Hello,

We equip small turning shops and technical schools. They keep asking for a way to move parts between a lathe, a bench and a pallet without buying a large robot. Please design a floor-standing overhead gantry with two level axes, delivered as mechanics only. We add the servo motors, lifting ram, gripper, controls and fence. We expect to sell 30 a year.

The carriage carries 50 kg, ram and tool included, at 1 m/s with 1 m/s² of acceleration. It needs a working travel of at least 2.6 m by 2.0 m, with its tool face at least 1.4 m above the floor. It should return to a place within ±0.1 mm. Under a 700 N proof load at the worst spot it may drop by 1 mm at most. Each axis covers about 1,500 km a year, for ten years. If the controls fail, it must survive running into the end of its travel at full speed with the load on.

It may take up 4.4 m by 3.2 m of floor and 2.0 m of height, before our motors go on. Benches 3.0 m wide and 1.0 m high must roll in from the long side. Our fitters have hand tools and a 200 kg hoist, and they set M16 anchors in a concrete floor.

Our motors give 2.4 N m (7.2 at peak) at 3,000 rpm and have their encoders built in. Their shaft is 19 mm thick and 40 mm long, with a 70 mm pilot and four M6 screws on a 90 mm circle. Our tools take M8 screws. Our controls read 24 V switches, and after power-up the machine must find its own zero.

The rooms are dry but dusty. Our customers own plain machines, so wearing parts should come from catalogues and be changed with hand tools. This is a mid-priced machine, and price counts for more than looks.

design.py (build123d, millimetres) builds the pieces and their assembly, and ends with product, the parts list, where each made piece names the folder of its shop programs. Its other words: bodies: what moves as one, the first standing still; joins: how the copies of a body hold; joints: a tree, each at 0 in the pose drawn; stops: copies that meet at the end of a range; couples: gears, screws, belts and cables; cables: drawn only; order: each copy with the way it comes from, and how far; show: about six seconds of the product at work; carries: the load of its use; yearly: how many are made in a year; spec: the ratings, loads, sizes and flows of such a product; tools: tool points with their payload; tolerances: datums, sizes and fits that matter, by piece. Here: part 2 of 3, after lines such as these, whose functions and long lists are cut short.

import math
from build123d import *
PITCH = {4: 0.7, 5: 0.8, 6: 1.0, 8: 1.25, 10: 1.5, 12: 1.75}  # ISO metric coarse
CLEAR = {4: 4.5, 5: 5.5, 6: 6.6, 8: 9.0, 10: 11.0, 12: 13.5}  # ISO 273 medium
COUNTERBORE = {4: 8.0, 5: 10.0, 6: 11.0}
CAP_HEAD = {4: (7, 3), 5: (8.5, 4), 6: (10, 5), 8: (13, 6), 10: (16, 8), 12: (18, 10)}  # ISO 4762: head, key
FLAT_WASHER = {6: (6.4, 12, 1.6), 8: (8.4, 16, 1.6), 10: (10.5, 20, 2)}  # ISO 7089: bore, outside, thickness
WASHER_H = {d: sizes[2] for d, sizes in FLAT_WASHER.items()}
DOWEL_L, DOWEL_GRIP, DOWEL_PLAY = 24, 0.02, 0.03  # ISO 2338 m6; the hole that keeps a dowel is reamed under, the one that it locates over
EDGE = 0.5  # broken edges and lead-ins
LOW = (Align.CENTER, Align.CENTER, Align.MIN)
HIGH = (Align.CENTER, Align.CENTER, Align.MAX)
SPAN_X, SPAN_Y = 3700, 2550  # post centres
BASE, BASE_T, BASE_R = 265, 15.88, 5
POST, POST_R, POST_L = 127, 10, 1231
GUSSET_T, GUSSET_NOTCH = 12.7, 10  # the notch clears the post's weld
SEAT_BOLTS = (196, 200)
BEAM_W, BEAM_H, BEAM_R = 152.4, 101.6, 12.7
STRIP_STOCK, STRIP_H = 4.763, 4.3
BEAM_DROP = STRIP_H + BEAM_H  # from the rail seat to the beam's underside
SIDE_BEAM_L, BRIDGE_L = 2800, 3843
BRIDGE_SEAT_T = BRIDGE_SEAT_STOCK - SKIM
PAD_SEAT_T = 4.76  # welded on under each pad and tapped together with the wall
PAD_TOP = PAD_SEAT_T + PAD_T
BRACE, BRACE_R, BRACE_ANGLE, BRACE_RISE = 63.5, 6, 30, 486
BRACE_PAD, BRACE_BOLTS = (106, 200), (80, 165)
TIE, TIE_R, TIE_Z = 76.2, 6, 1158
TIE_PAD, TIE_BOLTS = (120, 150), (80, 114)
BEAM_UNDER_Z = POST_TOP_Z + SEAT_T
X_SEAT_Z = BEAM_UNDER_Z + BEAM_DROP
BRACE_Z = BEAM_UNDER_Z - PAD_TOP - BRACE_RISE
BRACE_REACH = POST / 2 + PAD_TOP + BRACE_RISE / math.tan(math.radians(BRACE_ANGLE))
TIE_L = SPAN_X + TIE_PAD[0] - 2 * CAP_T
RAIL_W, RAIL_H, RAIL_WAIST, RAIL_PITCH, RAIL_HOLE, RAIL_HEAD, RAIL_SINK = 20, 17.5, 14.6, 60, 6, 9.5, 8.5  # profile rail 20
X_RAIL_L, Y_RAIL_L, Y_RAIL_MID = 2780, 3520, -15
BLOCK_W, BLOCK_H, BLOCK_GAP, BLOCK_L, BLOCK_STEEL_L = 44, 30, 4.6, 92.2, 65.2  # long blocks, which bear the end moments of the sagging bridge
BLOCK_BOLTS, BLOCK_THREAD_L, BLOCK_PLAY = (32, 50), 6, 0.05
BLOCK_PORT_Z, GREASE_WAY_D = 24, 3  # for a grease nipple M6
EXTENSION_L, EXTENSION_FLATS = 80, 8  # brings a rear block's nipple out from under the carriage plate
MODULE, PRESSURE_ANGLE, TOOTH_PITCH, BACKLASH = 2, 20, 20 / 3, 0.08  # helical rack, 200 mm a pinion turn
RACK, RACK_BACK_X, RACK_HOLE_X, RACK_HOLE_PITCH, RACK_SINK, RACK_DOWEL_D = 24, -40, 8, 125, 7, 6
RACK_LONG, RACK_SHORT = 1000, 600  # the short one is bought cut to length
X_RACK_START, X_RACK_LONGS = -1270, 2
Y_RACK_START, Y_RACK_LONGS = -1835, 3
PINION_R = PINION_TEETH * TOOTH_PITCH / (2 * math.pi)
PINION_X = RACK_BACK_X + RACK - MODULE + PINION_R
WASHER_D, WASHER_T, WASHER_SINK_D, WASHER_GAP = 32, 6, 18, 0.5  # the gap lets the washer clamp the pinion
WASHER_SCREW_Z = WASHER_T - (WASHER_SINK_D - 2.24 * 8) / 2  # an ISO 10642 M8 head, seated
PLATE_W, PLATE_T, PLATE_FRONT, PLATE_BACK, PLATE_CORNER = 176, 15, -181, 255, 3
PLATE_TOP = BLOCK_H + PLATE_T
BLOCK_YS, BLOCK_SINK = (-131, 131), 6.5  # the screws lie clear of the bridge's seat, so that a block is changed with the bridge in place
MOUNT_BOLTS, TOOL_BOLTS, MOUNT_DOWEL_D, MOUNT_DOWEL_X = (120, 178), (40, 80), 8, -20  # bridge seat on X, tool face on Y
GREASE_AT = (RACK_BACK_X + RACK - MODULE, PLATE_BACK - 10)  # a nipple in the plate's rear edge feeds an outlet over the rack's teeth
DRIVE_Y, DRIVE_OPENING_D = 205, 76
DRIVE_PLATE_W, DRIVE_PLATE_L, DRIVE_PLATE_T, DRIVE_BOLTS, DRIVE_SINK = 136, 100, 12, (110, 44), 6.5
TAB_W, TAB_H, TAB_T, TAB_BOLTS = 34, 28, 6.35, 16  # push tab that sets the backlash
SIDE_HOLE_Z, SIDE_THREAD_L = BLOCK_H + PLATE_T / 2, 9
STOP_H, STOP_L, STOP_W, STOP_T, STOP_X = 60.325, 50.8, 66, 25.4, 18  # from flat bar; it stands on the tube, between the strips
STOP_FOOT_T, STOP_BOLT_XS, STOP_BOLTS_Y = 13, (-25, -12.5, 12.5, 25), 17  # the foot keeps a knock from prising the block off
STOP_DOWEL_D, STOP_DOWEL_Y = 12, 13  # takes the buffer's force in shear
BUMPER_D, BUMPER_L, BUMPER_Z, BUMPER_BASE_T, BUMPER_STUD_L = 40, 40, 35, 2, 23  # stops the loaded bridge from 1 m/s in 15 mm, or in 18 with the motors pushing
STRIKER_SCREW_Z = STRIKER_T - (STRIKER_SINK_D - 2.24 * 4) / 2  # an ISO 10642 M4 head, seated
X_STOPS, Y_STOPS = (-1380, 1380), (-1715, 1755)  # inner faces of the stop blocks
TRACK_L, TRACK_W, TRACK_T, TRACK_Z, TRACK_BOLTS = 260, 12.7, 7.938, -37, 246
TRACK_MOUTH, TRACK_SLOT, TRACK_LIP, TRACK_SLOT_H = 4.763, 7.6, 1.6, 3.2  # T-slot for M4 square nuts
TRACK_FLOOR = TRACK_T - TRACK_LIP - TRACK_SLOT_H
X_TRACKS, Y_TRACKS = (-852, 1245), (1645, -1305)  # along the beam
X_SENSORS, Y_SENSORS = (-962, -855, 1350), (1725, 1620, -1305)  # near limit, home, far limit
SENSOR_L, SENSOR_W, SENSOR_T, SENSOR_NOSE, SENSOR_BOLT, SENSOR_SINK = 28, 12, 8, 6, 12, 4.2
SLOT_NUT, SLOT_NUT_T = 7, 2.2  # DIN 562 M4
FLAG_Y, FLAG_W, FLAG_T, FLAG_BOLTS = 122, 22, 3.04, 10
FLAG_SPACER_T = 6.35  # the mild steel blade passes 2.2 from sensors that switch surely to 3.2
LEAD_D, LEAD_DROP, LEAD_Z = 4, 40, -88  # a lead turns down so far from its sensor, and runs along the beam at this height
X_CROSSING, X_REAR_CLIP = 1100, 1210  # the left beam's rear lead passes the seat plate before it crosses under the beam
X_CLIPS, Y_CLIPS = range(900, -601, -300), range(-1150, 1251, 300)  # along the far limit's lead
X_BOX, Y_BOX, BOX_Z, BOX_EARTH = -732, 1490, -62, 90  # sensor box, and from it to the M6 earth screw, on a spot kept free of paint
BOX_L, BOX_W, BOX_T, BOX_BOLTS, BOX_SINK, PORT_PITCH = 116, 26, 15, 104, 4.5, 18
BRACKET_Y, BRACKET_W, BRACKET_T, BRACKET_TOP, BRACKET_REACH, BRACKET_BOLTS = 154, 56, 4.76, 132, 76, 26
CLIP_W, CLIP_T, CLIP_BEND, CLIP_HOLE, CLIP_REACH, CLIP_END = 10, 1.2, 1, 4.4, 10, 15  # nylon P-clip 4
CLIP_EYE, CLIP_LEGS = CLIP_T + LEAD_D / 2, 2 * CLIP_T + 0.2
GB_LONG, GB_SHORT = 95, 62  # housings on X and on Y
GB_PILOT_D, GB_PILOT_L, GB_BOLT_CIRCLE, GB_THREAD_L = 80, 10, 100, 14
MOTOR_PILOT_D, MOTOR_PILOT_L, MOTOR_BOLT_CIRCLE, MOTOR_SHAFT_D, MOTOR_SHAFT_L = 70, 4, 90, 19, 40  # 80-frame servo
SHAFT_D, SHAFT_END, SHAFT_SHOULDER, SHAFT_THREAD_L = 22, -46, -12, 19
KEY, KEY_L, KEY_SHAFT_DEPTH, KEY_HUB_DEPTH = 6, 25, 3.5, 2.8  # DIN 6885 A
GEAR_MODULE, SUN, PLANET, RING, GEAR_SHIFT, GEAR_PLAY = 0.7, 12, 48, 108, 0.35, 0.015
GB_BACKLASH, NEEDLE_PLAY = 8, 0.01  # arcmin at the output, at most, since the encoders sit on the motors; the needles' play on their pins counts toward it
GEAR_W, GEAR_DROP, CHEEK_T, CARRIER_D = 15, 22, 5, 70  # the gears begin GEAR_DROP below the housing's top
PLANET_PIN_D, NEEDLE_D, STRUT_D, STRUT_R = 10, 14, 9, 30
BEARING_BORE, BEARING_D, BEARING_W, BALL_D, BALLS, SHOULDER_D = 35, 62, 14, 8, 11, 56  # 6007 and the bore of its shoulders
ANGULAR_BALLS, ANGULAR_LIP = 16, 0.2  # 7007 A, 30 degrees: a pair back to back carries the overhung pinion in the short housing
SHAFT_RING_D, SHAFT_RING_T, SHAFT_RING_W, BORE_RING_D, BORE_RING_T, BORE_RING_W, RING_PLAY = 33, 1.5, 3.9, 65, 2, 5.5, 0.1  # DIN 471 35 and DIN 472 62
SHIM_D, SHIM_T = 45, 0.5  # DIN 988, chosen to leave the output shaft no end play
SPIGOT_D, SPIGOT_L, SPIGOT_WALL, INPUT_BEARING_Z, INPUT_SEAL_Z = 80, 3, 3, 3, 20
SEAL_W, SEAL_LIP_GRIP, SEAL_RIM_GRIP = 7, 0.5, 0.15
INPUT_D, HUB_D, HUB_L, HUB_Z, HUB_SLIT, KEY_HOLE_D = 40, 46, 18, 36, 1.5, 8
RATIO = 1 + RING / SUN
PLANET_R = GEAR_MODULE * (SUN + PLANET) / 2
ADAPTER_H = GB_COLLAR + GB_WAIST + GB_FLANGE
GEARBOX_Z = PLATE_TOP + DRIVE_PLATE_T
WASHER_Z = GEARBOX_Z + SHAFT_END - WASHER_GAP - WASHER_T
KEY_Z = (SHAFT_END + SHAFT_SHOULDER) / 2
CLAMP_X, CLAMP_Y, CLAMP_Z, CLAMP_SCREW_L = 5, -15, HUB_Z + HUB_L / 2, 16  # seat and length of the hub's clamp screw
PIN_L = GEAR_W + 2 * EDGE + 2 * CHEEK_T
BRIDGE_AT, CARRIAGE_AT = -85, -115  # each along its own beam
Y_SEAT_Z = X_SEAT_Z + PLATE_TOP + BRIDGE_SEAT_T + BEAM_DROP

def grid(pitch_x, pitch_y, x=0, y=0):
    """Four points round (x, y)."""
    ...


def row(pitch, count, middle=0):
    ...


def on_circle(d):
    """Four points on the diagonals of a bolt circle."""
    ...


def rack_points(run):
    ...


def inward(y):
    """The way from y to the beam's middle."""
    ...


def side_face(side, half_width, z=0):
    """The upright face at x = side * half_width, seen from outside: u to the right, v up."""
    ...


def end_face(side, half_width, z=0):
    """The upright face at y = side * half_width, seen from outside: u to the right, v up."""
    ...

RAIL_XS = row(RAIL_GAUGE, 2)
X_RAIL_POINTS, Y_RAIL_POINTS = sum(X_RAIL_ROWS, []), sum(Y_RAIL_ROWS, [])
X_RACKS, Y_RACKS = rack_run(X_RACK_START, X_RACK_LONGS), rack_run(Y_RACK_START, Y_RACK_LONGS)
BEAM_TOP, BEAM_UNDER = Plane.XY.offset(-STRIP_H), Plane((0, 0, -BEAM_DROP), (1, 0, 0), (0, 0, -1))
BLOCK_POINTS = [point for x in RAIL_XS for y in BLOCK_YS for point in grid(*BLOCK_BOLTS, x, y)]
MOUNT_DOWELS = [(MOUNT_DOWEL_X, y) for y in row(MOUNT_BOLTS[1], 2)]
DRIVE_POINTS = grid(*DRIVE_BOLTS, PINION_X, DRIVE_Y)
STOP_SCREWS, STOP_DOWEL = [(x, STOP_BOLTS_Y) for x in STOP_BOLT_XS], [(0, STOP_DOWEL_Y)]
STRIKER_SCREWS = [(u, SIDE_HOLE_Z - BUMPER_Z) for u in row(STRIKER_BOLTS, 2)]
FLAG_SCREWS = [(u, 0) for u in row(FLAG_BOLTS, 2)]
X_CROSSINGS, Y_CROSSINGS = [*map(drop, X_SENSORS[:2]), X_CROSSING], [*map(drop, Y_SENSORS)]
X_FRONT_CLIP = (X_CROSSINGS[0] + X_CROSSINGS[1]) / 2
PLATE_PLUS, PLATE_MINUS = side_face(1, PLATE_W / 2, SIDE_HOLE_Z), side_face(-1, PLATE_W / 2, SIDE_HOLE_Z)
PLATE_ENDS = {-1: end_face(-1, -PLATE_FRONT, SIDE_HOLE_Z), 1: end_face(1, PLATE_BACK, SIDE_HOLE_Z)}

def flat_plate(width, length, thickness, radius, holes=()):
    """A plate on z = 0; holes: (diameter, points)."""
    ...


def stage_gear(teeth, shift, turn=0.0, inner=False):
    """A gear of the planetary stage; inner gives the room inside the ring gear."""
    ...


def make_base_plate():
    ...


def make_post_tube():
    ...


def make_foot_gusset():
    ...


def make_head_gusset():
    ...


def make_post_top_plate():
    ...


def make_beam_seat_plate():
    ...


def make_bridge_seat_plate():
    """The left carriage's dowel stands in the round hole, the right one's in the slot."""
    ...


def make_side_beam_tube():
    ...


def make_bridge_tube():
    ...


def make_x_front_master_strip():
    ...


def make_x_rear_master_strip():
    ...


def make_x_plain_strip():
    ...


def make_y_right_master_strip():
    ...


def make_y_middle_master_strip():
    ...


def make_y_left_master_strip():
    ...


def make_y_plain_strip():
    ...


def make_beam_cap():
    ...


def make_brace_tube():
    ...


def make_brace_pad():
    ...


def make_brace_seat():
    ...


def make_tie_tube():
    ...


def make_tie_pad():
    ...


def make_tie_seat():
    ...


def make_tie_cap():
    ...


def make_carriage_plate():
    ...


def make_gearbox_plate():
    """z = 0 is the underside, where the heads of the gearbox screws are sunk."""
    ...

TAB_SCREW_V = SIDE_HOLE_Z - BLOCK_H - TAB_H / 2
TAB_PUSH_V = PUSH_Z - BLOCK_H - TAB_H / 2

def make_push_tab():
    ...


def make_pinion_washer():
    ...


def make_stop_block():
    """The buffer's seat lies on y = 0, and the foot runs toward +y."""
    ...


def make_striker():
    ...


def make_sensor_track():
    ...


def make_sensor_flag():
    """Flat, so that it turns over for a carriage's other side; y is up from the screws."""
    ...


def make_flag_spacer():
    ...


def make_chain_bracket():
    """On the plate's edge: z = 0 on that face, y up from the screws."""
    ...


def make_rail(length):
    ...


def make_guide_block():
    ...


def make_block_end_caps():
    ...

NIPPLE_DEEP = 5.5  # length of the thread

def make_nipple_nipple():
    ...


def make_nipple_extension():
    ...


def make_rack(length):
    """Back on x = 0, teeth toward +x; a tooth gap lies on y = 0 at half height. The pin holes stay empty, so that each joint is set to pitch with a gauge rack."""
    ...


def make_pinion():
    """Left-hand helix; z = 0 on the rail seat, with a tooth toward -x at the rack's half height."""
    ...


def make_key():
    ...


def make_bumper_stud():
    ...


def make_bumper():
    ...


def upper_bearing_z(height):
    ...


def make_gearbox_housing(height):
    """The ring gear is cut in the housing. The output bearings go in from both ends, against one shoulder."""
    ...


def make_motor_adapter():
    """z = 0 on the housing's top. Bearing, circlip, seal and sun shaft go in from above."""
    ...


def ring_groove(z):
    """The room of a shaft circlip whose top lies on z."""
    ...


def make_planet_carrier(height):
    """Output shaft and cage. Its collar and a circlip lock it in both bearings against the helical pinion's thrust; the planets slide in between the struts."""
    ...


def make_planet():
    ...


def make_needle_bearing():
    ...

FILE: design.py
def make_sun_shaft():
    """Sun gear and slit clamp hub for the motor's shaft; z = 0 on the housing's top."""
    with BuildPart() as shaft:
        with BuildSketch(Plane.XY.offset(-GEAR_DROP)):
            add(stage_gear(SUN, GEAR_SHIFT))
        extrude(amount=GEAR_W + 2)
        Cylinder(PLANET_PIN_D - 3, GEAR_DROP - GEAR_W - 2, align=HIGH)
        Cylinder(BEARING_BORE / 2, HUB_Z, align=LOW)
        add(ring_groove(INPUT_BEARING_Z), mode=Mode.SUBTRACT)
        with Locations((0, 0, HUB_Z)):
            Cylinder(INPUT_D / 2, HUB_Z - INPUT_BEARING_Z - BEARING_W, align=HIGH)
            Cylinder(HUB_D / 2, HUB_L, align=LOW)
        with Locations((0, 0, ADAPTER_H)):
            Hole(MOTOR_SHAFT_D / 2, MOTOR_SHAFT_L + 1)
        with Locations((0, 0, HUB_Z)):  # the second slit frees both jaws from the shaft
            Box(HUB_SLIT, HUB_D, HUB_L, align=(Align.CENTER, Align.MAX, Align.MIN), mode=Mode.SUBTRACT)
            Box(HUB_D, HUB_D, HUB_SLIT, align=(Align.CENTER, Align.MAX, Align.MAX), mode=Mode.SUBTRACT)
        with Locations(Pos(CLAMP_X, CLAMP_Y, CLAMP_Z) * Rot(0, 90, 0)):  # only the far jaw is tapped, so the screw draws the slit shut
            Hole(6 / 2)
            Hole(CLEAR[6] / 2, CLAMP_X)
            Cylinder(COUNTERBORE[6] / 2, HUB_D, align=LOW, mode=Mode.SUBTRACT)
    return shaft.part


def make_bearing_outer_ring():
    middle = (BEARING_D + BEARING_BORE) / 4
    with BuildPart() as ring:
        with BuildSketch(Plane.XZ):
            with Locations((BEARING_D / 2, 0)):
                Rectangle(BEARING_D / 2 - middle - 0.3 * BALL_D, BEARING_W, align=(Align.MAX, Align.MIN))
            with Locations((middle, BEARING_W / 2)):
                Circle(BALL_D / 2 + 0.03, mode=Mode.SUBTRACT)
        revolve(axis=Axis.Z)
    return ring.part


def make_angular_outer_ring():
    """Its back lies on z = 0; toward its face only a low lip keeps the balls in."""
    with BuildPart() as ring:
        add(make_bearing_outer_ring())
        with Locations((0, 0, BEARING_W)):
            Hole((BEARING_D + BEARING_BORE) / 4 + BALL_D / 2 - ANGULAR_LIP, BEARING_W / 2)
    return ring.part


def make_bearing_inner_ring(balls=BALLS):
    middle = (BEARING_D + BEARING_BORE) / 4
    with BuildPart() as ring:
        with BuildSketch():
            Circle(middle - 0.3 * BALL_D)
            Circle(BEARING_BORE / 2, mode=Mode.SUBTRACT)
        extrude(amount=BEARING_W)
        with Locations((0, 0, BEARING_W / 2)):
            with PolarLocations(middle, balls, 180 / balls / 2):
                Sphere(BALL_D / 2, rotation=(0, 90, 0))
    return ring.part


def flat_ring(bore, outside, thickness, gap=0):
    """A shim, or with a gap a circlip without its lugs"""
    with BuildPart() as ring:
        with BuildSketch():
            Circle(outside / 2)
            Circle(bore / 2, mode=Mode.SUBTRACT)
            if gap:
                Rectangle(gap, outside, align=(Align.CENTER, Align.MAX), mode=Mode.SUBTRACT)
        extrude(amount=thickness)
    return ring.part


def make_shaft_circlip():
    return flat_ring(SHAFT_RING_D, SHAFT_RING_D + 2 * SHAFT_RING_W, SHAFT_RING_T, gap=5)


def make_bore_circlip():
    return flat_ring(BORE_RING_D - 2 * BORE_RING_W, BORE_RING_D, BORE_RING_T, gap=8)


def make_shim():
    return flat_ring(BEARING_BORE + RING_PLAY, SHIM_D, SHIM_T)


def make_lip_seal(shaft):
    """DIN 3760 A, as it is before fitting: the lip presses on the shaft and the rubber rim in the bore."""
    inner, outer = shaft / 2, BEARING_D / 2 + SEAL_RIM_GRIP
    with BuildPart() as seal:
        with BuildSketch(Plane.XZ):
            Polygon((inner + 1, 0), (outer, 0), (outer, SEAL_W), (outer - 1.5, SEAL_W), (outer - 1.5, 1.5), (inner + 2, 1.5), (inner + 2, SEAL_W - 1), (inner - SEAL_LIP_GRIP, SEAL_W - 2), align=None)
        revolve(axis=Axis.Z)
    return seal.part


# ================================================================ bought: sensors and their wiring
def make_sensor():
    """The sensing face lies over the origin; a rib under the body sits in the track's mouth."""
    with BuildPart() as sensor:
        with Locations((-SENSOR_NOSE, 0)):
            Box(SENSOR_L, SENSOR_W, SENSOR_T, align=(Align.MIN, Align.CENTER, Align.MIN))
            chamfer(sensor.faces().sort_by(Axis.Z)[-1].edges(), EDGE)
            Box(SENSOR_W, TRACK_MOUTH - 0.2, 1, align=(Align.MIN, Align.CENTER, Align.MAX))
        with Locations((SENSOR_BOLT, 0, SENSOR_T)):
            CounterBoreHole(CLEAR[4] / 2, COUNTERBORE[4] / 2, SENSOR_SINK)
    return sensor.part


def make_slot_nut():
    with BuildPart() as nut:
        Box(SLOT_NUT, SLOT_NUT, SLOT_NUT_T, align=HIGH)
        Hole(4 / 2)
    return nut.part


def make_lead_clip():
    """The lead runs along y, over the origin."""
    loop, bend, upper = LEAD_D / 2 + CLIP_T / 2, CLIP_BEND + CLIP_T / 2, CLIP_LEGS - CLIP_T / 2
    fall = math.degrees(math.asin((CLIP_EYE - upper - bend) / (loop + bend)))
    knee = (loop + bend) * math.cos(math.radians(fall))
    with BuildPart() as clip:
        with BuildLine(Plane.XZ) as path:
            Line((CLIP_END, CLIP_T / 2), (0, CLIP_T / 2))
            CenterArc((0, CLIP_EYE), loop, -90, -270 - fall)
            CenterArc((knee, upper + bend), bend, 180 - fall, 90 + fall)
            Line((knee, upper), (CLIP_END, upper))
        with BuildSketch(Plane((CLIP_END, 0, CLIP_T / 2), (0, 1, 0), (-1, 0, 0))):
            Rectangle(CLIP_W, CLIP_T)
        sweep(path=path.line)
        with Locations((CLIP_REACH, 0)):
            Hole(CLIP_HOLE / 2)
    return clip.part


# Angled cable plug M8, A-coded, IEC 61076-2-104
PLUG_SPOTS = [(1.472, 0.85), (-1.472, 0.85), (-0.0, -1.7)]  # pins' places, x and y
PLUG_PIND = 1  # pin diameter
PLUG_THREAD = 8  # ring's outside thread, pitch 1 mm; a plug with pins screws into its socket
PLUG_REACH = 6.5  # thread length
PLUG_RINGD = 10  # grip diameter of the ring
PLUG_RINGL = 11  # ring length
PLUG_CUPD = 6.5  # diameter of the cup round the pins
PLUG_CORE = 5.6  # bore of the cup
PLUG_BODY = 12.5  # body diameter
PLUG_TURN = 19  # from the front end to the bend
PLUG_ANGLE = 90  # bend
PLUG_ARM = 24  # from the bend to the cable's end
PLUG_CABLE = 5  # thickest cable


def make_plug_body():
    arm = Location((0, 0, PLUG_TURN), (0, PLUG_ANGLE, 0))
    with BuildPart() as body:
        with Locations((0, 0, 0.4)):
            Cylinder(PLUG_CUPD / 2, PLUG_RINGL + 1, align=(Align.CENTER, Align.CENTER, Align.MIN))
        with Locations((0, 0, PLUG_RINGL + 0.1)):
            Cylinder(PLUG_BODY / 2, PLUG_TURN - PLUG_RINGL - 0.1, align=(Align.CENTER, Align.CENTER, Align.MIN))
        with Locations((0, 0, PLUG_TURN)):
            Sphere(PLUG_BODY / 2)
        with BuildSketch(Plane(arm)):
            Circle(PLUG_BODY / 2)
        extrude(amount=PLUG_ARM - 10)
        with BuildSketch(Plane(arm * Location((0, 0, PLUG_ARM - 10)))):
            Circle(PLUG_BODY / 2 - 0.8)
            with PolarLocations(PLUG_BODY / 2 - 0.8, 12):  # the gland nut's grip
                Circle(0.7, mode=Mode.SUBTRACT)
        extrude(amount=10)
        with BuildSketch(Plane(arm * Location((0, 0, PLUG_ARM)))):
            Circle(PLUG_CABLE / 2)
        extrude(amount=-12, mode=Mode.SUBTRACT)
        with BuildSketch():
            Circle(PLUG_CORE / 2)
        extrude(amount=PLUG_REACH + 0.5, mode=Mode.SUBTRACT)
        with Locations((0, PLUG_CORE / 2, 0.4)):  # the key
            Box(0.7, 0.5, PLUG_REACH + 0.5, align=(Align.CENTER, Align.CENTER, Align.MIN))
        with Locations(*PLUG_SPOTS):
            Cylinder(PLUG_PIND / 2 + 0.03, 2 * PLUG_RINGL, mode=Mode.SUBTRACT)
    return body.part


def make_plug_ring():
    with BuildPart() as ring:
        Cylinder(PLUG_THREAD / 2, PLUG_RINGL, align=(Align.CENTER, Align.CENTER, Align.MIN))
        chamfer(ring.faces().sort_by(Axis.Z)[0].edges(), 0.4)
        with BuildSketch(Plane.XY.offset(PLUG_REACH)):
            Circle(PLUG_RINGD / 2)
            with PolarLocations(PLUG_RINGD / 2, 24):
                Rectangle(0.7, 0.7, mode=Mode.SUBTRACT)
        extrude(amount=PLUG_RINGL - PLUG_REACH)
        Cylinder(PLUG_CUPD / 2 + 0.1, 3 * PLUG_RINGL, mode=Mode.SUBTRACT)
    return ring.part


def make_plug_pins():
    with BuildPart() as pins:
        with BuildSketch(Plane.XY.offset(1.5)):
            with Locations(*PLUG_SPOTS):
                Circle(PLUG_PIND / 2)
        extrude(amount=PLUG_RINGL - 1.5)
        chamfer(pins.faces().group_by(Axis.Z)[0].edges(), 0.2 * PLUG_PIND)
    return pins.part


# The sensor box takes three such plugs, and a cable M12, A-coded, 8 pins, IEC 61076-2-101
PORT_KEYWAY, PLUG_GLAND_L = 0.9, 12
TRUNK_THREAD, TRUNK_L, TRUNK_CORE_D, TRUNK_PIN_D, TRUNK_PIN_CIRCLE = 12, 12, 8.4, 0.8, 5.5
*PORTS, TRUNK_U = row(PORT_PITCH, 5)


def make_sensor_box():
    """Three M8 sockets in use, a fourth under its cap, and the M12 plug for the buyer's cable; contacts and potting as one with the case"""
    with BuildPart() as box:
        add(flat_plate(BOX_L, BOX_W, BOX_T, PLATE_CORNER))
        chamfer(box.faces().sort_by(Axis.Z)[-1].edges(), EDGE)
        with Locations(*[(u, 0, BOX_T) for u in row(BOX_BOLTS, 2)]):
            CounterBoreHole(CLEAR[4] / 2, COUNTERBORE[4] / 2, BOX_SINK)
        with Locations(*[Pos(u, 0, BOX_T) * Rot(0, 0, 90) for u in PORTS[:3]]):
            Hole(PLUG_THREAD / 2, PLUG_REACH + 1)
            with Locations((0, 0, -EDGE)):
                Cylinder(PLUG_CORE / 2 - 0.1, PLUG_REACH + EDGE, align=HIGH)
            with Locations((0, PLUG_CORE / 2)):
                Box(PORT_KEYWAY, PORT_KEYWAY, PLUG_REACH, align=HIGH, mode=Mode.SUBTRACT)
            with Locations(*PLUG_SPOTS):
                Hole(PLUG_PIND / 2 + 0.02, PLUG_REACH)
        with Locations((PORTS[3], 0, BOX_T)):
            Cylinder(PLUG_RINGD / 2, 4, align=LOW)
        with Locations((TRUNK_U, 0, BOX_T)):
            Cylinder(TRUNK_THREAD / 2, TRUNK_L, align=LOW)
            with Locations((0, 0, 2)):
                Cylinder(TRUNK_CORE_D / 2, TRUNK_L, align=LOW, mode=Mode.SUBTRACT)
            Cylinder(TRUNK_PIN_D / 2, TRUNK_L - 2, align=LOW)
            with PolarLocations(TRUNK_PIN_CIRCLE / 2, 7):
                Cylinder(TRUNK_PIN_D / 2, TRUNK_L - 2, align=LOW)
    return box.part


# ================================================================ bought: fasteners
def make_cap_screw(d, length):
    head, key = CAP_HEAD[d]
    with BuildPart() as screw:
        Cylinder(head / 2, d, align=LOW)
        chamfer(screw.faces().sort_by(Axis.Z)[-1].edges(), d / 10)
        Cylinder(d / 2, length, align=HIGH)
        chamfer(screw.faces().sort_by(Axis.Z)[0].edges(), min(0.12 * d, 0.6))
        with BuildSketch(Plane.XY.offset(d)):
            RegularPolygon(key / 2, 6, major_radius=False)
        extrude(amount=-0.55 * d, mode=Mode.SUBTRACT)
    return screw.part


def make_countersunk_screw(d, length, key):
    with BuildPart() as screw:
        Cone(d / 2, 1.12 * d, 0.62 * d, align=HIGH)
        Cylinder(d / 2, length, align=HIGH)
        chamfer(screw.faces().sort_by(Axis.Z)[0].edges(), d / 10)
        with BuildSketch():
            RegularPolygon(key / 2, 6, major_radius=False)
        extrude(amount=-0.44 * d, mode=Mode.SUBTRACT)
    return screw.part


def hexagon(flats, height):
    with BuildPart() as head:
        with BuildSketch():
            RegularPolygon(flats / 2, 6, major_radius=False)
        extrude(amount=height)
    return head.part


PUSH_SCREW_L, PUSH_HEAD, PUSH_HEAD_H, LOCK_NUT_H = 20, 10, 4, 5.2  # ISO 4017 and ISO 4032, M6


def make_push_screw():
    with BuildPart() as screw:
        add(hexagon(PUSH_HEAD, PUSH_HEAD_H))
        Cylinder(6 / 2, PUSH_SCREW_L, align=HIGH)
        chamfer(screw.faces().sort_by(Axis.Z)[0].edges(), 0.6)
    return screw.part


def make_lock_nut():
    with BuildPart() as nut:
        add(hexagon(PUSH_HEAD, LOCK_NUT_H))
        Hole(6 / 2)
    return nut.part


def make_flat_washer(d):
    bore, outside, thickness = FLAT_WASHER[d]
    with BuildPart() as washer:
        Cylinder(outside / 2, thickness, align=LOW)
        Hole(bore / 2)
    return washer.part


def make_dowel(d, length=DOWEL_L):
    with BuildPart() as dowel:
        Cylinder(d / 2, length, align=LOW)
        chamfer(dowel.edges().filter_by(GeomType.CIRCLE), d / 10)
    return dowel.part


# ================================================================ places
# A post's +y points along its side beam to the middle. Posts: front left, front right, rear left, rear right.
POSTS = [Pos(x, y) * Rot(0, 0, 180 * (y > 0)) for y in row(SPAN_Y, 2) for x in row(SPAN_X, 2)]
TIES = [Rot(0, 0, turn) * Pos(0, -(SPAN_Y + POST + TIE) / 2 - PAD_TOP, TIE_Z) for turn in (0, 180)]
TIE_SEATS = [post * end_face(-1, POST / 2, TIE_Z).location for post in POSTS]
BRACE_SEATS = [post * seat for post in POSTS for seat in (end_face(1, POST / 2, BRACE_Z).location, Pos(0, BRACE_REACH, BEAM_UNDER_Z) * Rot(180, 0, 0))]

# The three axis modules: left side beam, right side beam, bridge
SIDE_BEAMS = [Pos(x, 0, X_SEAT_Z) for x in row(SPAN_X, 2)]
BRIDGE = Pos(0, BRIDGE_AT, Y_SEAT_Z) * Rot(0, 0, 90)
BEAMS = [*SIDE_BEAMS, BRIDGE]
CARRIAGES = [beam * Pos(0, y) for beam, y in zip(BEAMS, (BRIDGE_AT, BRIDGE_AT, CARRIAGE_AT))]
BEAM_CAPS = [beam * end_face(side, length / 2, BEAM_H / 2 - BEAM_DROP).location for beam, length in zip(BEAMS, (SIDE_BEAM_L, SIDE_BEAM_L, BRIDGE_L)) for side in (-1, 1)]
RACK_RUNS = list(zip(BEAMS, (X_RACKS, X_RACKS, Y_RACKS)))
STOPS = [beam * Pos(STOP_X, y) * Rot(0, 0, turn) for beam, ys in zip(BEAMS, (X_STOPS, X_STOPS, Y_STOPS)) for y, turn in zip(ys, (0, 180))]
BUMPERS = [stop * end_face(1, 0, BUMPER_Z).location for stop in STOPS]
BLOCKS = [carriage * Pos(x, y) * Rot(0, 0, turn) for carriage in CARRIAGES for x in RAIL_XS for y, turn in zip(BLOCK_YS, (180, 0))]
BLOCK_PORTS = [block * end_face(1, BLOCK_L / 2, BLOCK_PORT_Z).location for block in BLOCKS]  # front and rear in turn
NIPPLES = [port * Pos(0, 0, EXTENSION_L * (b % 2)) for b, port in enumerate(BLOCK_PORTS)]
RACK_NIPPLES = [carriage * PLATE_ENDS[1].location * Pos(-GREASE_AT[0], 0) for carriage in CARRIAGES]
STRIKERS = [carriage * face.location * Pos(-end * STOP_X, BUMPER_Z - SIDE_HOLE_Z) for carriage in CARRIAGES for end, face in PLATE_ENDS.items()]
TABS = [carriage * PLATE_PLUS.location * Pos(DRIVE_Y, -TAB_SCREW_V) for carriage in CARRIAGES]
BRACKET = CARRIAGES[1] * PLATE_PLUS.location * Pos(BRACKET_Y, 0)

# Every drive has its own limits and home sensor, so that homing squares the bridge. A beam's sensors and its box lie on these sides.
SENSOR_SIDES, BOX_SIDES = (1, -1, -1), (-1, -1, 1)
TRACK_YS, SENSOR_YS, BOX_YS = (X_TRACKS, X_TRACKS, Y_TRACKS), (X_SENSORS, X_SENSORS, Y_SENSORS), (X_BOX, X_BOX, Y_BOX)


def on_face(beam, side, y, z, facing=1):
    """A place on a beam's upright face, whose own x points along the beam toward +y or -y."""
    return beam * side_face(side, BEAM_W / 2).location * Pos(side * y, z) * Rot(0, 0, 0 if side == facing else 180)


def face_clip(beam, side, y):
    return on_face(beam, side, y, LEAD_Z, side) * Rot(0, 0, 90)


def under_clip(beam, y):
    return beam * BEAM_UNDER.location * Pos(0, -y) * Rot(0, 0, 90)


FLAG_SEATS = [carriage * side_face(side, PLATE_W / 2, SIDE_HOLE_Z).location * Pos(side * FLAG_Y, 0) for carriage, side in zip(CARRIAGES, SENSOR_SIDES)]
FLAGS = [seat * Pos(0, 0, FLAG_SPACER_T + FLAG_T * (side < 0)) * Rot(0, 180 * (side < 0), 0) for seat, side in zip(FLAG_SEATS, SENSOR_SIDES)]
TRACKS = [on_face(beam, side, y, TRACK_Z) for beam, side, ys in zip(BEAMS, SENSOR_SIDES, TRACK_YS) for y in ys]
SENSORS = [on_face(beam, side, y, TRACK_Z, inward(y)) * Pos(0, 0, TRACK_T) for beam, side, ys in zip(BEAMS, SENSOR_SIDES, SENSOR_YS) for y in ys]
BOXES = [on_face(beam, side, y, BOX_Z, inward(y)) for beam, side, y in zip(BEAMS, BOX_SIDES, BOX_YS)]
PLUGS = [box * Pos(PORTS[port], 0, BOX_T - PLUG_REACH) * Rot(0, 0, 90) for box in BOXES for port in (1, 0, 2)]
EARTHS = [box * Pos(BOX_EARTH, 0) for box in BOXES]
CLIPS = [
    [face_clip(BEAMS[0], 1, X_REAR_CLIP), *[under_clip(BEAMS[0], y) for y in X_CROSSINGS], *[face_clip(BEAMS[0], -1, y) for y in X_CLIPS]],
    [face_clip(BEAMS[1], -1, y) for y in (X_REAR_CLIP, *X_CLIPS, X_FRONT_CLIP)],
    [*[under_clip(BRIDGE, y) for y in Y_CROSSINGS], *[face_clip(BRIDGE, 1, y) for y in Y_CLIPS]],
]

# Each drive stands turned so that its pinion's teeth fall into the rack's gaps.
GEARBOXES = [carriage * Pos(PINION_X, DRIVE_Y, GEARBOX_Z) for carriage in CARRIAGES]
HEIGHTS = [GB_LONG, GB_LONG, GB_SHORT]
TURNS = [math.degrees((y + DRIVE_Y - start) % TOOTH_PITCH / PINION_R) for y, start in ((BRIDGE_AT, X_RACK_START), (BRIDGE_AT, X_RACK_START), (CARRIAGE_AT, Y_RACK_START))]
OUTPUTS = [box * Rot(0, 0, turn) for box, turn in zip(GEARBOXES, TURNS)]
ADAPTERS = [box * Pos(0, 0, height) for box, height in zip(GEARBOXES, HEIGHTS)]
INPUTS = [adapter * Rot(0, 0, RATIO * turn) for adapter, turn in zip(ADAPTERS, TURNS)]
PLANETS = [output * Rot(0, 0, 120 * k) * Pos(PLANET_R, 0, height - GEAR_DROP) * Rot(0, 0, -turn * RING / PLANET) for output, height, turn in zip(OUTPUTS, HEIGHTS, TURNS) for k in range(3)]
PLANET_PINS = [output * Rot(0, 0, 120 * k) * Pos(PLANET_R, 0, height - GEAR_DROP - EDGE - CHEEK_T) for output, height in zip(OUTPUTS, HEIGHTS) for k in range(3)]
BEARINGS = [box * Pos(0, 0, z) for box in GEARBOXES[:2] for z in (0, upper_bearing_z(GB_LONG), GB_LONG + INPUT_BEARING_Z)] + [ADAPTERS[2] * Pos(0, 0, INPUT_BEARING_Z)]
ANGULAR_BEARINGS = [GEARBOXES[2] * Pos(0, 0, z) * Rot(flip, 0, 0) for z, flip in ((BEARING_W, 180), (upper_bearing_z(GB_SHORT), 0))]  # backs against the housing's shoulder
SHAFT_RINGS = [place * Pos(0, 0, z - SHAFT_RING_T) for output, sun in zip(OUTPUTS, INPUTS) for place, z in ((output, -SHIM_T), (sun, INPUT_BEARING_Z))]
PINION_WASHERS = [output * Pos(0, 0, WASHER_Z + WASHER_T - GEARBOX_Z) * Rot(180, 0, 0) for output in OUTPUTS]


def at(places, points, z=0):
    """Each point on each place, z above it."""
    return [place * Pos(x, y, z) for place in places for x, y in points]


if __name__ == "__main__":
    base_plate, post_tube, foot_gusset, head_gusset = make_base_plate(), make_post_tube(), make_foot_gusset(), make_head_gusset()
    post_top_plate, beam_seat_plate, bridge_seat_plate = make_post_top_plate(), make_beam_seat_plate(), make_bridge_seat_plate()
    side_beam_tube, beam_cap, brace_tube, brace_pad = make_side_beam_tube(), make_beam_cap(), make_brace_tube(), make_brace_pad()
    tie_tube, tie_pad, tie_cap, tie_seat, brace_seat = make_tie_tube(), make_tie_pad(), make_tie_cap(), make_tie_seat(), make_brace_seat()
    carriage_plate, gearbox_plate, push_tab, pinion_washer = make_carriage_plate(), make_gearbox_plate(), make_push_tab(), make_pinion_washer()
    front_strip, rear_strip, x_plain_strip = make_x_front_master_strip(), make_x_rear_master_strip(), make_x_plain_strip()
    stop_block, striker = make_stop_block(), make_striker()
    sensor_track, sensor_flag, flag_spacer, extension = make_sensor_track(), make_sensor_flag(), make_flag_spacer(), make_nipple_extension()
    x_rail, y_rail, long_rack, short_rack = make_rail(X_RAIL_L), make_rail(Y_RAIL_L), make_rack(RACK_LONG), make_rack(RACK_SHORT)
    guide_block, end_caps, nipple, bumper, bumper_stud = make_guide_block(), make_block_end_caps(), make_nipple_nipple(), make_bumper(), make_bumper_stud()
    long_housing, long_carrier, adapter, sun_shaft = make_gearbox_housing(GB_LONG), make_planet_carrier(GB_LONG), make_motor_adapter(), make_sun_shaft()
    planet, needles, outer_ring, inner_ring = make_planet(), make_needle_bearing(), make_bearing_outer_ring(), make_bearing_inner_ring()
    angular_outer_ring, angular_inner_ring = make_angular_outer_ring(), make_bearing_inner_ring(ANGULAR_BALLS)
    planet_pin, shaft_circlip, bore_circlip, shim = make_dowel(PLANET_PIN_D, PIN_L), make_shaft_circlip(), make_bore_circlip(), make_shim()
    output_seal, input_seal, pinion, key = make_lip_seal(BEARING_BORE), make_lip_seal(INPUT_D), make_pinion(), make_key()
    sensor, slot_nut, sensor_box, lead_clip = make_sensor(), make_slot_nut(), make_sensor_box(), make_lead_clip()
    plug_body, plug_ring, plug_pins = make_plug_body(), make_plug_ring(), make_plug_pins()
    cap = {size: make_cap_screw(*size) for size in ((4, 8), (4, 16), (5, 14), (5, 12), (5, 20), (6, 10), (6, 16), (6, 20), (6, 25), (8, 20), (8, 25), (10, 25), (12, 35))}
    washer = {d: make_flat_washer(d) for d in FLAT_WASHER}
    end_screw, striker_screw, push_screw, lock_nut = make_countersunk_screw(8, 20, 5), make_countersunk_screw(4, 14, 2.5), make_push_screw(), make_lock_nut()
    stop_dowel, bridge_dowel = make_dowel(STOP_DOWEL_D), make_dowel(MOUNT_DOWEL_D)

    assembly = Compound(children=[
        *[post * base_plate for post in POSTS],  # Base plate
        *[post * Pos(0, 0, BASE_T) * post_tube for post in POSTS],  # Post tube
        *[post * Rot(0, 0, 90 * k) * Pos(POST / 2, GUSSET_T / 2, BASE_T) * Rot(90, 0, 0) * foot_gusset for post in POSTS for k in range(4)],  # Foot gusset
        *[post * Rot(0, 0, 90) * Pos(POST / 2, -GUSSET_T / 2, BASE_T + POST_L) * Rot(-90, 0, 0) * head_gusset for post in POSTS],  # Head gusset
        *[post * Pos(0, 0, BASE_T + POST_L) * post_top_plate for post in POSTS],  # Post top plate
        *[beam * Pos(0, y, -BEAM_DROP) * Rot(180, 0, 0) * beam_seat_plate for beam in SIDE_BEAMS for y in row(SPAN_Y, 2)],  # Beam seat plate
        *[place * cap[12, 35] for place in at(POSTS, grid(*SEAT_BOLTS), BEAM_UNDER_Z)],  # Beam screw
        *[beam * side_beam_tube for beam in SIDE_BEAMS],  # Side beam tube
        BRIDGE * make_bridge_tube(),  # Bridge tube-1
        *[beam * front_strip for beam in SIDE_BEAMS],  # X front master strip

        *[beam * rear_strip for beam in SIDE_BEAMS],  # X rear master strip
        *[beam * x_plain_strip for beam in SIDE_BEAMS],  # X plain strip
        BRIDGE * make_y_right_master_strip(),  # Y right master strip-1
        BRIDGE * make_y_middle_master_strip(),  # Y middle master strip-1
        BRIDGE * make_y_left_master_strip(),  # Y left master strip-1
        BRIDGE * make_y_plain_strip(),  # Y plain strip-1
        *[place * beam_cap for place in BEAM_CAPS],  # Beam cap
        *[post * Pos(0, POST / 2 + PAD_TOP, BRACE_Z) * Rot(0, 0, 90) * Rot(0, -BRACE_ANGLE, 0) * brace_tube for post in POSTS],  # Brace tube
        *[place * brace_seat for place in BRACE_SEATS],  # Brace seat
        *[place * Pos(0, 0, PAD_SEAT_T) * brace_pad for place in BRACE_SEATS],  # Brace pad
        *[place * washer[8] for place in at(BRACE_SEATS, grid(*BRACE_BOLTS), PAD_TOP)],  # Brace washer
        *[place * cap[8, 20] for place in at(BRACE_SEATS, grid(*BRACE_BOLTS), PAD_TOP + WASHER_H[8])],  # Brace screw
        *[tie * tie_tube for tie in TIES],  # Tie tube
        *[tie * side_face(side, TIE_L / 2).location * tie_cap for tie in TIES for side in (-1, 1)],  # Tie cap
        *[place * tie_seat for place in TIE_SEATS],  # Tie seat
        *[place * Pos(0, 0, PAD_SEAT_T) * tie_pad for place in TIE_SEATS],  # Tie pad
        *[place * washer[10] for place in at(TIE_SEATS, grid(*TIE_BOLTS), PAD_TOP)],  # Tie washer
        *[place * cap[10, 25] for place in at(TIE_SEATS, grid(*TIE_BOLTS), PAD_TOP + WASHER_H[10])],  # Tie screw
        *[carriage * Pos(0, 0, PLATE_TOP + BRIDGE_SEAT_T) * Rot(180, 0, 0) * bridge_seat_plate for carriage in CARRIAGES[:2]],  # Bridge seat plate
        *[place * washer[8] for place in at(CARRIAGES[:2], grid(*MOUNT_BOLTS), PLATE_TOP + BRIDGE_SEAT_T)],  # Bridge washer
        *[place * cap[8, 25] for place in at(CARRIAGES[:2], grid(*MOUNT_BOLTS), PLATE_TOP + BRIDGE_SEAT_T + WASHER_H[8])],  # Bridge screw
        *[carriage * Pos(x, y, PLATE_TOP - DOWEL_L / 2) * bridge_dowel for carriage, (x, y) in zip(CARRIAGES, MOUNT_DOWELS)],  # Bridge dowel
        *[beam * Pos(x, 0) * x_rail for beam in SIDE_BEAMS for x in RAIL_XS],  # X rail
        *[BRIDGE * Pos(x, Y_RAIL_MID) * y_rail for x in RAIL_XS],  # Y rail
        *[place * cap[5, 20] for place in at(SIDE_BEAMS, X_RAIL_POINTS, RAIL_H - RAIL_SINK) + at([BRIDGE], Y_RAIL_POINTS, RAIL_H - RAIL_SINK)],  # Rail screw
        *[beam * Pos(RACK_BACK_X, start) * long_rack for beam, run in RACK_RUNS for start, _ in run[:-1]],  # Long rack
        *[beam * Pos(RACK_BACK_X, run[-1][0]) * short_rack for beam, run in RACK_RUNS],  # Short rack
        *[place * cap[6, 25] for beam, run in RACK_RUNS for place in at([beam], rack_points(run), RACK - RACK_SINK)],  # Rack screw
        *[place * stop_block for place in STOPS],  # Stop block
        *[place * cap[6, 20] for place in at(STOPS, STOP_SCREWS, STOP_FOOT_T - STRIP_H)],  # Stop screw
        *[place * stop_dowel for place in at(STOPS, STOP_DOWEL, STOP_FOOT_T - STRIP_H - DOWEL_L)],  # Stop dowel
        *[place * bumper_stud for place in BUMPERS],  # Bumper stud
        *[place * bumper for place in BUMPERS],  # Bumper
        *[place * guide_block for place in BLOCKS],  # Guide block
        *[place * end_caps for place in BLOCKS],  # Guide block end caps
        *[port * extension for port in BLOCK_PORTS[1::2]],  # Nipple extension
        *[place * nipple for place in NIPPLES + RACK_NIPPLES],  # Grease nipple
        *[carriage * carriage_plate for carriage in CARRIAGES],  # Carriage plate
        *[place * cap[5, 14] for place in at(CARRIAGES, BLOCK_POINTS, PLATE_TOP - BLOCK_SINK)],  # Block screw
        *[place * striker for place in STRIKERS],  # Striker
        *[place * striker_screw for place in at(STRIKERS, STRIKER_SCREWS, STRIKER_SCREW_Z)],  # Striker screw
        *[box * Pos(0, 0, -DRIVE_PLATE_T) * gearbox_plate for box in GEARBOXES],  # Gearbox plate
        *[place * washer[8] for place in at(CARRIAGES, DRIVE_POINTS, GEARBOX_Z)],  # Drive washer
        *[place * cap[8, 25] for place in at(CARRIAGES, DRIVE_POINTS, GEARBOX_Z + WASHER_H[8])],  # Drive screw
        *[place * Rot(180, 0, 0) * cap[6, 16] for place in at(GEARBOXES, on_circle(GB_BOLT_CIRCLE), DRIVE_SINK - DRIVE_PLATE_T)],  # Gearbox screw
        *[tab * push_tab for tab in TABS],  # Push tab
        *[place * cap[5, 14] for place in at(TABS, [(u, TAB_SCREW_V) for u in row(TAB_BOLTS, 2)], TAB_T)],  # Tab screw
        *[place * lock_nut for place in at(TABS, [(0, TAB_PUSH_V)], TAB_T)],  # Lock nut
        *[place * push_screw for place in at(TABS, [(0, TAB_PUSH_V)], PINION_X + (DRIVE_PLATE_W - PLATE_W) / 2 + PUSH_SCREW_L)],  # Push screw
        *[box * long_housing for box in GEARBOXES[:2]],  # X gearbox housing
        GEARBOXES[2] * make_gearbox_housing(GB_SHORT),  # Y gearbox housing-1
        *[output * long_carrier for output in OUTPUTS[:2]],  # X gearbox output shaft
        OUTPUTS[2] * make_planet_carrier(GB_SHORT),  # Y gearbox output shaft-1
        *[place * adapter for place in ADAPTERS],  # Gearbox input flange
        *[place * sun_shaft for place in INPUTS],  # Sun gear shaft
        *[place * Pos(CLAMP_X, CLAMP_Y, CLAMP_Z) * Rot(0, 90, 0) * cap[6, CLAMP_SCREW_L] for place in INPUTS],  # Hub clamp screw
        *[place * planet for place in PLANETS],  # Planet gear
        *[place * Pos(0, 0, 0.1 - EDGE) * needles for place in PLANETS],  # Planet needle bearing
        *[place * planet_pin for place in PLANET_PINS],  # Planet pin
        *[place * outer_ring for place in BEARINGS],  # Gearbox bearing outer ring
        *[place * inner_ring for place in BEARINGS],  # Gearbox bearing inner ring
        *[place * angular_outer_ring for place in ANGULAR_BEARINGS],  # Angular contact bearing outer ring
        *[place * angular_inner_ring for place in ANGULAR_BEARINGS],  # Angular contact bearing inner ring
        *[place * shaft_circlip for place in SHAFT_RINGS],  # Gearbox shaft circlip
        *[output * Pos(0, 0, -SHIM_T) * shim for output in OUTPUTS],  # Gearbox shim
        *[place * Pos(0, 0, INPUT_BEARING_Z + BEARING_W) * bore_circlip for place in ADAPTERS],  # Gearbox bore circlip
        *[box * Pos(0, 0, -GB_PILOT_L) * output_seal for box in GEARBOXES],  # Gearbox output seal
        *[place * Pos(0, 0, INPUT_SEAL_Z + SEAL_W) * Rot(180, 0, 0) * input_seal for place in ADAPTERS],  # Gearbox input seal
        *[output * Pos(SHAFT_D / 2 - KEY_SHAFT_DEPTH, 0, KEY_Z) * Rot(0, 90, 0) * key for output in OUTPUTS],  # Key
        *[output * Pos(0, 0, -GEARBOX_Z) * pinion for output in OUTPUTS],  # Pinion
        *[place * pinion_washer for place in PINION_WASHERS],  # Pinion washer
        *[place * Pos(0, 0, WASHER_SCREW_Z) * end_screw for place in PINION_WASHERS],  # Pinion screw, thread lock
        *[place * flag_spacer for place in FLAG_SEATS],  # Flag spacer
        *[place * sensor_flag for place in FLAGS],  # Sensor flag
        *[place * cap[4, 16] for place in at(FLAG_SEATS, FLAG_SCREWS, FLAG_SPACER_T + FLAG_T)],  # Flag screw
        BRACKET * make_chain_bracket(),  # Chain bracket-1
        *[place * cap[5, 12] for place in at([BRACKET], [(u, 0) for u in row(BRACKET_BOLTS, 2)], BRACKET_T)],  # Bracket screw
        *[place * sensor_track for place in TRACKS],  # Sensor track
        *[place * cap[4, 8] for place in at(TRACKS, [(u, 0) for u in row(TRACK_BOLTS, 2)], TRACK_FLOOR)],  # Track screw
        *[place * sensor for place in SENSORS],  # Proximity sensor
        *[place * slot_nut for place in at(SENSORS, [(SENSOR_BOLT, 0)], -TRACK_LIP)],  # Slot nut
        *[place * cap[4, 8] for place in at(SENSORS, [(SENSOR_BOLT, 0)], SENSOR_T - SENSOR_SINK)],  # Sensor screw
        *[place * sensor_box for place in BOXES],  # Sensor box
        *[place * cap[4, 16] for place in at(BOXES, [(u, 0) for u in row(BOX_BOLTS, 2)], BOX_T - BOX_SINK)],  # Box screw
        *[place * plug_body for place in PLUGS],  # Sensor plug body
        *[place * plug_ring for place in PLUGS],  # Sensor plug ring
        *[place * plug_pins for place in PLUGS],  # Sensor plug pins
        *[place * lead_clip for places in CLIPS for place in places],  # Lead clip
        *[place * cap[4, 8] for places in CLIPS for place in at(places, [(CLIP_REACH, 0)], CLIP_LEGS)],  # Clip screw
        *[place * washer[6] for place in EARTHS],  # Earth washer
        *[place * Pos(0, 0, WASHER_H[6]) * cap[6, 10] for place in EARTHS],  # Earth screw
    ])


# ================================================================ product
def some(name, unit, each=1):
    """The copies of a piece on one unit (counted from 0), where every unit has as many."""
    return [f"{name}-{unit * each + k + 1}" for k in range(each)]


def share(name, unit, counts):
    """The same, where the units have different numbers."""
    return [f"{name}-{sum(counts[:unit]) + k + 1}" for k in range(counts[unit])]


def one(name, unit):
    return f"{name}-{unit + 1}"


def point(place, x=0, y=0, z=0):
    return [round(v, 3) for v in (place * Pos(x, y, z)).position]


def way(place, x=0, y=0, z=0):
    return [round(v, 6) for v in (place * Pos(x, y, z)).position - place.position]


def put(copies, direction=(0, 0, 1), travel=80):
    return {"put": [copies] if isinstance(copies, str) else copies, "from": list(direction), "travel": travel}


def made(name, material="mild steel S235", finish="#eceeec paint"):
    return {name: {"folder": name.lower().replace(" ", "_"), "material": material, "finish": finish}}


def part(unit, material, finish, grams, threads=()):
    return {"bought": unit, "material": material, "finish": finish, "grams": grams, **({"threads": list(threads)} if threads else {})}


def screw(name):
    return {"bought": name, "finish": "blackened steel"}


def thread(d, start, end, male=False, pitch=None):
    return {"male": male, "d": d, "pitch": pitch or PITCH[d], "from": list(start), "to": list(end)}


GUIDE = "profile rail and carriage 20, long, cut to length, 21.2 kN"
RACK_SET = "helical rack and pinion set, module 2, 30 teeth, hardened and ground"
GEARBOX = f"planetary gearbox 90 frame, 10:1, 50 N m, backlash {GB_BACKLASH} arcmin at most, input for an 80-frame servo, output load 2500 N radial and 800 N axial"
PLUG = "circular cable plug M8 A, 3 pins, angled, 60 V, 3 A"
BUFFER = "polyurethane buffer 40 x 40, 90 Shore A, 130 J, stud M8 x 23"
ALUMINIUM, STAINLESS, GEAR_STEEL = "aluminium 6061-T6", "stainless steel 304", "case-hardened steel 16MnCr5"
OUTPUT_THREADS = [thread(6, (x, y, 0), (x, y, GB_THREAD_L)) for x, y in on_circle(GB_BOLT_CIRCLE)]
NIPPLE_THREAD = thread(6, (0, 0, -NIPPLE_DEEP), (0, 0, 0), male=True)
PORT_THREADS = [thread(PLUG_THREAD, (u, 0, BOX_T), (u, 0, BOX_T - PLUG_REACH - 1), pitch=1) for u in PORTS[:3]]
SHAFT_THREADS = [thread(8, (0, 0, SHAFT_END), (0, 0, SHAFT_END + SHAFT_THREAD_L))]
CLAMP_THREAD = thread(6, (-HUB_SLIT / 2, CLAMP_Y, CLAMP_Z), (-math.sqrt((HUB_D / 2) ** 2 - CLAMP_Y**2), CLAMP_Y, CLAMP_Z))

PIECES = {
    **made("Base plate"), **made("Post tube"), **made("Foot gusset"), **made("Head gusset"), **made("Post top plate"),
    **made("Beam seat plate"), **made("Side beam tube"), **made("Bridge tube"), **made("Beam cap"), **made("Bridge seat plate"),
    **made("Brace tube"), **made("Brace pad"), **made("Tie tube"), **made("Tie pad"), **made("Tie cap"), **made("Brace seat"), **made("Tie seat"),
    **made("X front master strip"), **made("X rear master strip"), **made("X plain strip"), **made("Stop block"),
    **made("Y right master strip"), **made("Y middle master strip"), **made("Y left master strip"), **made("Y plain strip"),
    **made("Carriage plate", ALUMINIUM, "anodised aluminium"), **made("Gearbox plate", ALUMINIUM, "anodised aluminium"),
    **made("Sensor track", ALUMINIUM, "anodised aluminium"),
    **made("Push tab", finish="zinc steel"), **made("Pinion washer", "steel C45", "blackened steel"),
    **made("Striker", finish="zinc steel"), **made("Flag spacer", finish="zinc steel"),
    **made("Sensor flag", finish="zinc steel"), **made("Chain bracket", STAINLESS, "stainless steel"),
    "X rail": part(GUIDE, "bearing steel", "#4a4c50 steel", 6140),
    "Y rail": part(GUIDE, "bearing steel", "#4a4c50 steel", 7780),
    "Guide block": part(GUIDE, "bearing steel", "ground steel", 360, [thread(5, (x, y, BLOCK_H), (x, y, BLOCK_H - BLOCK_THREAD_L)) for x, y in grid(*BLOCK_BOLTS)]),
    "Guide block end caps": part(GUIDE, "acetal (POM)", "black plastic", 35, [thread(6, (0, BLOCK_L / 2, BLOCK_PORT_Z), (0, BLOCK_L / 2 - 2 * NIPPLE_DEEP, BLOCK_PORT_Z))]),
    "Grease nipple": part("grease nipple M6, DIN 71412 A, straight", "zinc steel", "zinc steel", 3.1, [NIPPLE_THREAD]),
    "Nipple extension": part("grease nipple extension M6, 80 long", "brass, nickel plated", "nickel", 32, [NIPPLE_THREAD, thread(6, (0, 0, EXTENSION_L), (0, 0, EXTENSION_L - 2 * NIPPLE_DEEP))]),
    "Long rack": part(RACK_SET, "steel C45, teeth induction hardened", "blackened steel", 4050),
    "Short rack": part(RACK_SET, "steel C45, teeth induction hardened", "blackened steel", 2430),
    "Pinion": part(RACK_SET, GEAR_STEEL, "blackened steel", 620),
    "Key": part("parallel key DIN6885 A 6 x 6 x 25, steel C45", "steel C45", "bright steel", 6.7),
    "Bumper stud": part(BUFFER, "zinc steel", "zinc steel", 29, [thread(8, (0, 0, 0), (0, 0, -BUMPER_STUD_L), male=True)]),
    "Bumper": part(BUFFER, "polyurethane rubber, 90 shore a", "#d9d59a plastic", 57),
    "X gearbox housing": part(GEARBOX, "alloy steel 42CrMo4", "nickel", 3620, OUTPUT_THREADS),
    "Y gearbox housing": part(GEARBOX, "alloy steel 42CrMo4", "nickel", 2210, OUTPUT_THREADS),
    "X gearbox output shaft": part(GEARBOX, "alloy steel 42CrMo4", "ground steel", 990, SHAFT_THREADS),
    "Y gearbox output shaft": part(GEARBOX, "alloy steel 42CrMo4", "ground steel", 745, SHAFT_THREADS),
    "Gearbox input flange": part(GEARBOX, ALUMINIUM, "black paint", 620, [thread(6, (x, y, ADAPTER_H), (x, y, ADAPTER_H - GB_THREAD_L)) for x, y in on_circle(MOTOR_BOLT_CIRCLE)]),
    "Sun gear shaft": part(GEARBOX, GEAR_STEEL, "ground steel", 460, [CLAMP_THREAD]),
    "Hub clamp screw": part(GEARBOX, "alloy steel 42CrMo4", "blackened steel", 6, [thread(6, (0, 0, 0), (0, 0, -CLAMP_SCREW_L), male=True)]),
    "Planet gear": part(GEARBOX, GEAR_STEEL, "ground steel", 83),
    "Planet needle bearing": part(GEARBOX, "bearing steel", "ground steel", 7),
    "Gearbox bearing outer ring": part(GEARBOX, "bearing steel", "ground steel", 75),
    "Gearbox bearing inner ring": part(GEARBOX, "bearing steel", "ground steel", 75),
    "Angular contact bearing outer ring": part(GEARBOX, "bearing steel", "ground steel", 65),
    "Angular contact bearing inner ring": part(GEARBOX, "bearing steel", "ground steel", 85),
    "Planet pin": part(GEARBOX, "bearing steel", "ground steel", 16),
    "Gearbox shaft circlip": part(GEARBOX, "spring steel", "blackened steel", 5),
    "Gearbox bore circlip": part(GEARBOX, "spring steel", "blackened steel", 15),
    "Gearbox shim": part(GEARBOX, "spring steel", "bright steel", 2.4),
    "Gearbox output seal": part(GEARBOX, "rubber NBR", "black rubber", 14),
    "Gearbox input seal": part(GEARBOX, "rubber NBR", "black rubber", 13),
    "Proximity sensor": part("inductive proximity sensor, block 28 x 12 x 8, 24 V 15 mA, PNP normally closed, 4 mm, with 5 m lead", "PBT", "black plastic", 15),
    "Slot nut": part("square nut DIN562 M4", "zinc steel", "zinc steel", 0.6, [thread(4, (0, 0, 0), (0, 0, -SLOT_NUT_T))]),
    "Sensor box": part("sensor distribution box, 4 sockets M8 A, supply and signals by a connector M12 A, 8 pins, 24 V 2 A, IP67", "PBT", "black plastic", 70, PORT_THREADS),
    "Sensor plug body": part(PLUG, "pa66", "black plastic", 3.0),
    "Sensor plug ring": part(PLUG, "brass, nickel plated", "nickel", 2.7, [thread(PLUG_THREAD, (0, 0, 0), (0, 0, PLUG_REACH), True, 1)]),
    "Sensor plug pins": part(PLUG, "brass, gold plated", "gold", 0.23),
    "Lead clip": {**part("nylon P-clip 4 mm, 10 wide, M4, natural", "pa6", "white plastic", 0.55), "flexible": True},
    # All screws but the earth, push, sensor, box and clip screws go in with medium thread lock, and so do the buffers' studs.
    # Torques in N m: M4 2.5 (on plastic 0.6), M5 6, M6 12, M8 20 (pinion 12), M10 35, M12 70.
    "Beam screw": screw("ISO4762 M12x35"), "Tie screw": screw("ISO4762 M10x25"), "Brace screw": screw("ISO4762 M8x20"),
    "Bridge screw": screw("ISO4762 M8x25"), "Drive screw": screw("ISO4762 M8x25"), "Stop screw": screw("ISO4762 M6x20"),
    "Rack screw": screw("ISO4762 M6x25"), "Gearbox screw": screw("ISO4762 M6x16"), "Tab screw": screw("ISO4762 M5x14"),
    "Bracket screw": screw("ISO4762 M5x12"), "Rail screw": screw("ISO4762 M5x20"), "Block screw": screw("ISO4762 M5x14"),
    "Flag screw": screw("ISO4762 M4x16"), "Track screw": screw("ISO4762 M4x8"), "Sensor screw": screw("ISO4762 M4x8"),
    "Box screw": screw("ISO4762 M4x16"), "Clip screw": {"bought": "ISO4762 M4x8"}, "Striker screw": screw("ISO10642 M4x14"), "Pinion screw, thread lock": screw("ISO10642 M8x20"),
    "Push screw": {"bought": "ISO4017 M6x20"}, "Lock nut": {"bought": "ISO4032 M6"}, "Drive washer": {"bought": "ISO7089 M8"}, "Bridge washer": {"bought": "ISO7089 M8"},
    "Brace washer": {"bought": "ISO7089 M8"}, "Tie washer": {"bought": "ISO7089 M10"}, "Earth washer": {"bought": "ISO7089 M6"}, "Earth screw": {"bought": "ISO4762 M6x10"},
    "Stop dowel": {"bought": "ISO2338 12x24"}, "Bridge dowel": {"bought": "ISO2338 8x24"},
}

# Modules 0, 1 and 2 are the left side beam, the right side beam and the bridge.
MODULES = range(3)
DRIVES = ["X left", "X right", "Y"]
MOVERS = ["bridge", "bridge", "carriage"]
TUBES = ["Side beam tube-1", "Side beam tube-2", "Bridge tube-1"]
SEATS = [*[some("Beam seat plate", m, 2) + [one("Brace seat", 2 * p + 1) for p in (m, m + 2)] for m in (0, 1)], some("Bridge seat plate", 0, 2)]
X_MASTER_NAMES, Y_MASTER_NAMES = [f"X {end} master strip" for end in ("front", "rear")], [f"Y {end} master strip" for end in ("right", "middle", "left")]
STRIPS = [*[[one(name, m) for name in (*X_MASTER_NAMES, "X plain strip")] for m in (0, 1)], [one(name, 0) for name in (*Y_MASTER_NAMES, "Y plain strip")]]
RAILS = [some("X rail", 0, 2), some("X rail", 1, 2), some("Y rail", 0, 2)]
HOUSINGS = ["X gearbox housing-1", "X gearbox housing-2", "Y gearbox housing-1"]
SHAFTS = ["X gearbox output shaft-1", "X gearbox output shaft-2", "Y gearbox output shaft-1"]
RAIL_SCREWS = [share("Rail screw", m, [len(X_RAIL_POINTS), len(X_RAIL_POINTS), len(Y_RAIL_POINTS)]) for m in MODULES]
RACKS = [share("Long rack", m, [len(run) - 1 for _, run in RACK_RUNS]) + some("Short rack", m) for m in MODULES]
RACK_SCREWS = [share("Rack screw", m, [len(rack_points(run)) for _, run in RACK_RUNS]) for m in MODULES]
CLIP_COUNTS = [len(places) for places in CLIPS]
RACK_IN_MESH = [RACKS[m][int((y + DRIVE_Y - run[0][0]) // RACK_LONG)] for m, (y, (_, run)) in enumerate(zip((BRIDGE_AT, BRIDGE_AT, CARRIAGE_AT), RACK_RUNS))]


def block_parts(b):
    return [one("Guide block", b), one("Guide block end caps", b)]


def rack_nipple(m):
    return one("Grease nipple", len(NIPPLES) + m)


def bearing_rings(m, ring):
    """Of a gearbox's two output bearings, then of its input bearing."""
    return share(f"Angular contact bearing {ring} ring", m, [0, 0, 2]) + share(f"Gearbox bearing {ring} ring", m, [3, 3, 1])


def gearbox_case(m):
    return [HOUSINGS[m], one("Gearbox input flange", m), *bearing_rings(m, "outer"), *[one(f"Gearbox {name}", m) for name in ("bore circlip", "output seal", "input seal")]]


def gearbox_output(m):
    return [SHAFTS[m], *bearing_rings(m, "inner")[:2], *some("Planet pin", m, 3), one("Gearbox shim", m), one("Gearbox shaft circlip", 2 * m)]


def gearbox_input(m):
    return [one("Sun gear shaft", m), one("Hub clamp screw", m), bearing_rings(m, "inner")[2], one("Gearbox shaft circlip", 2 * m + 1)]


def planet_parts(p):
    return [one("Planet gear", p), one("Planet needle bearing", p)]


def pinion_parts(m):
    return [one(name, m) for name in ("Key", "Pinion", "Pinion washer", "Pinion screw, thread lock")]


def carriage_parts(m):
    each = {"Carriage plate": 1, "Block screw": 16, "Gearbox plate": 1, "Drive washer": 4, "Drive screw": 4, "Gearbox screw": 4, "Push tab": 1, "Tab screw": 2, "Lock nut": 1, "Push screw": 1}
    each |= {"Nipple extension": 2, "Grease nipple": 4, "Striker": 2, "Striker screw": 4, "Flag spacer": 1, "Sensor flag": 1, "Flag screw": 2}
    return [c for name, n in each.items() for c in some(name, m, n)] + [c for b in range(4 * m, 4 * m + 4) for c in block_parts(b)] + [rack_nipple(m)] + gearbox_case(m)
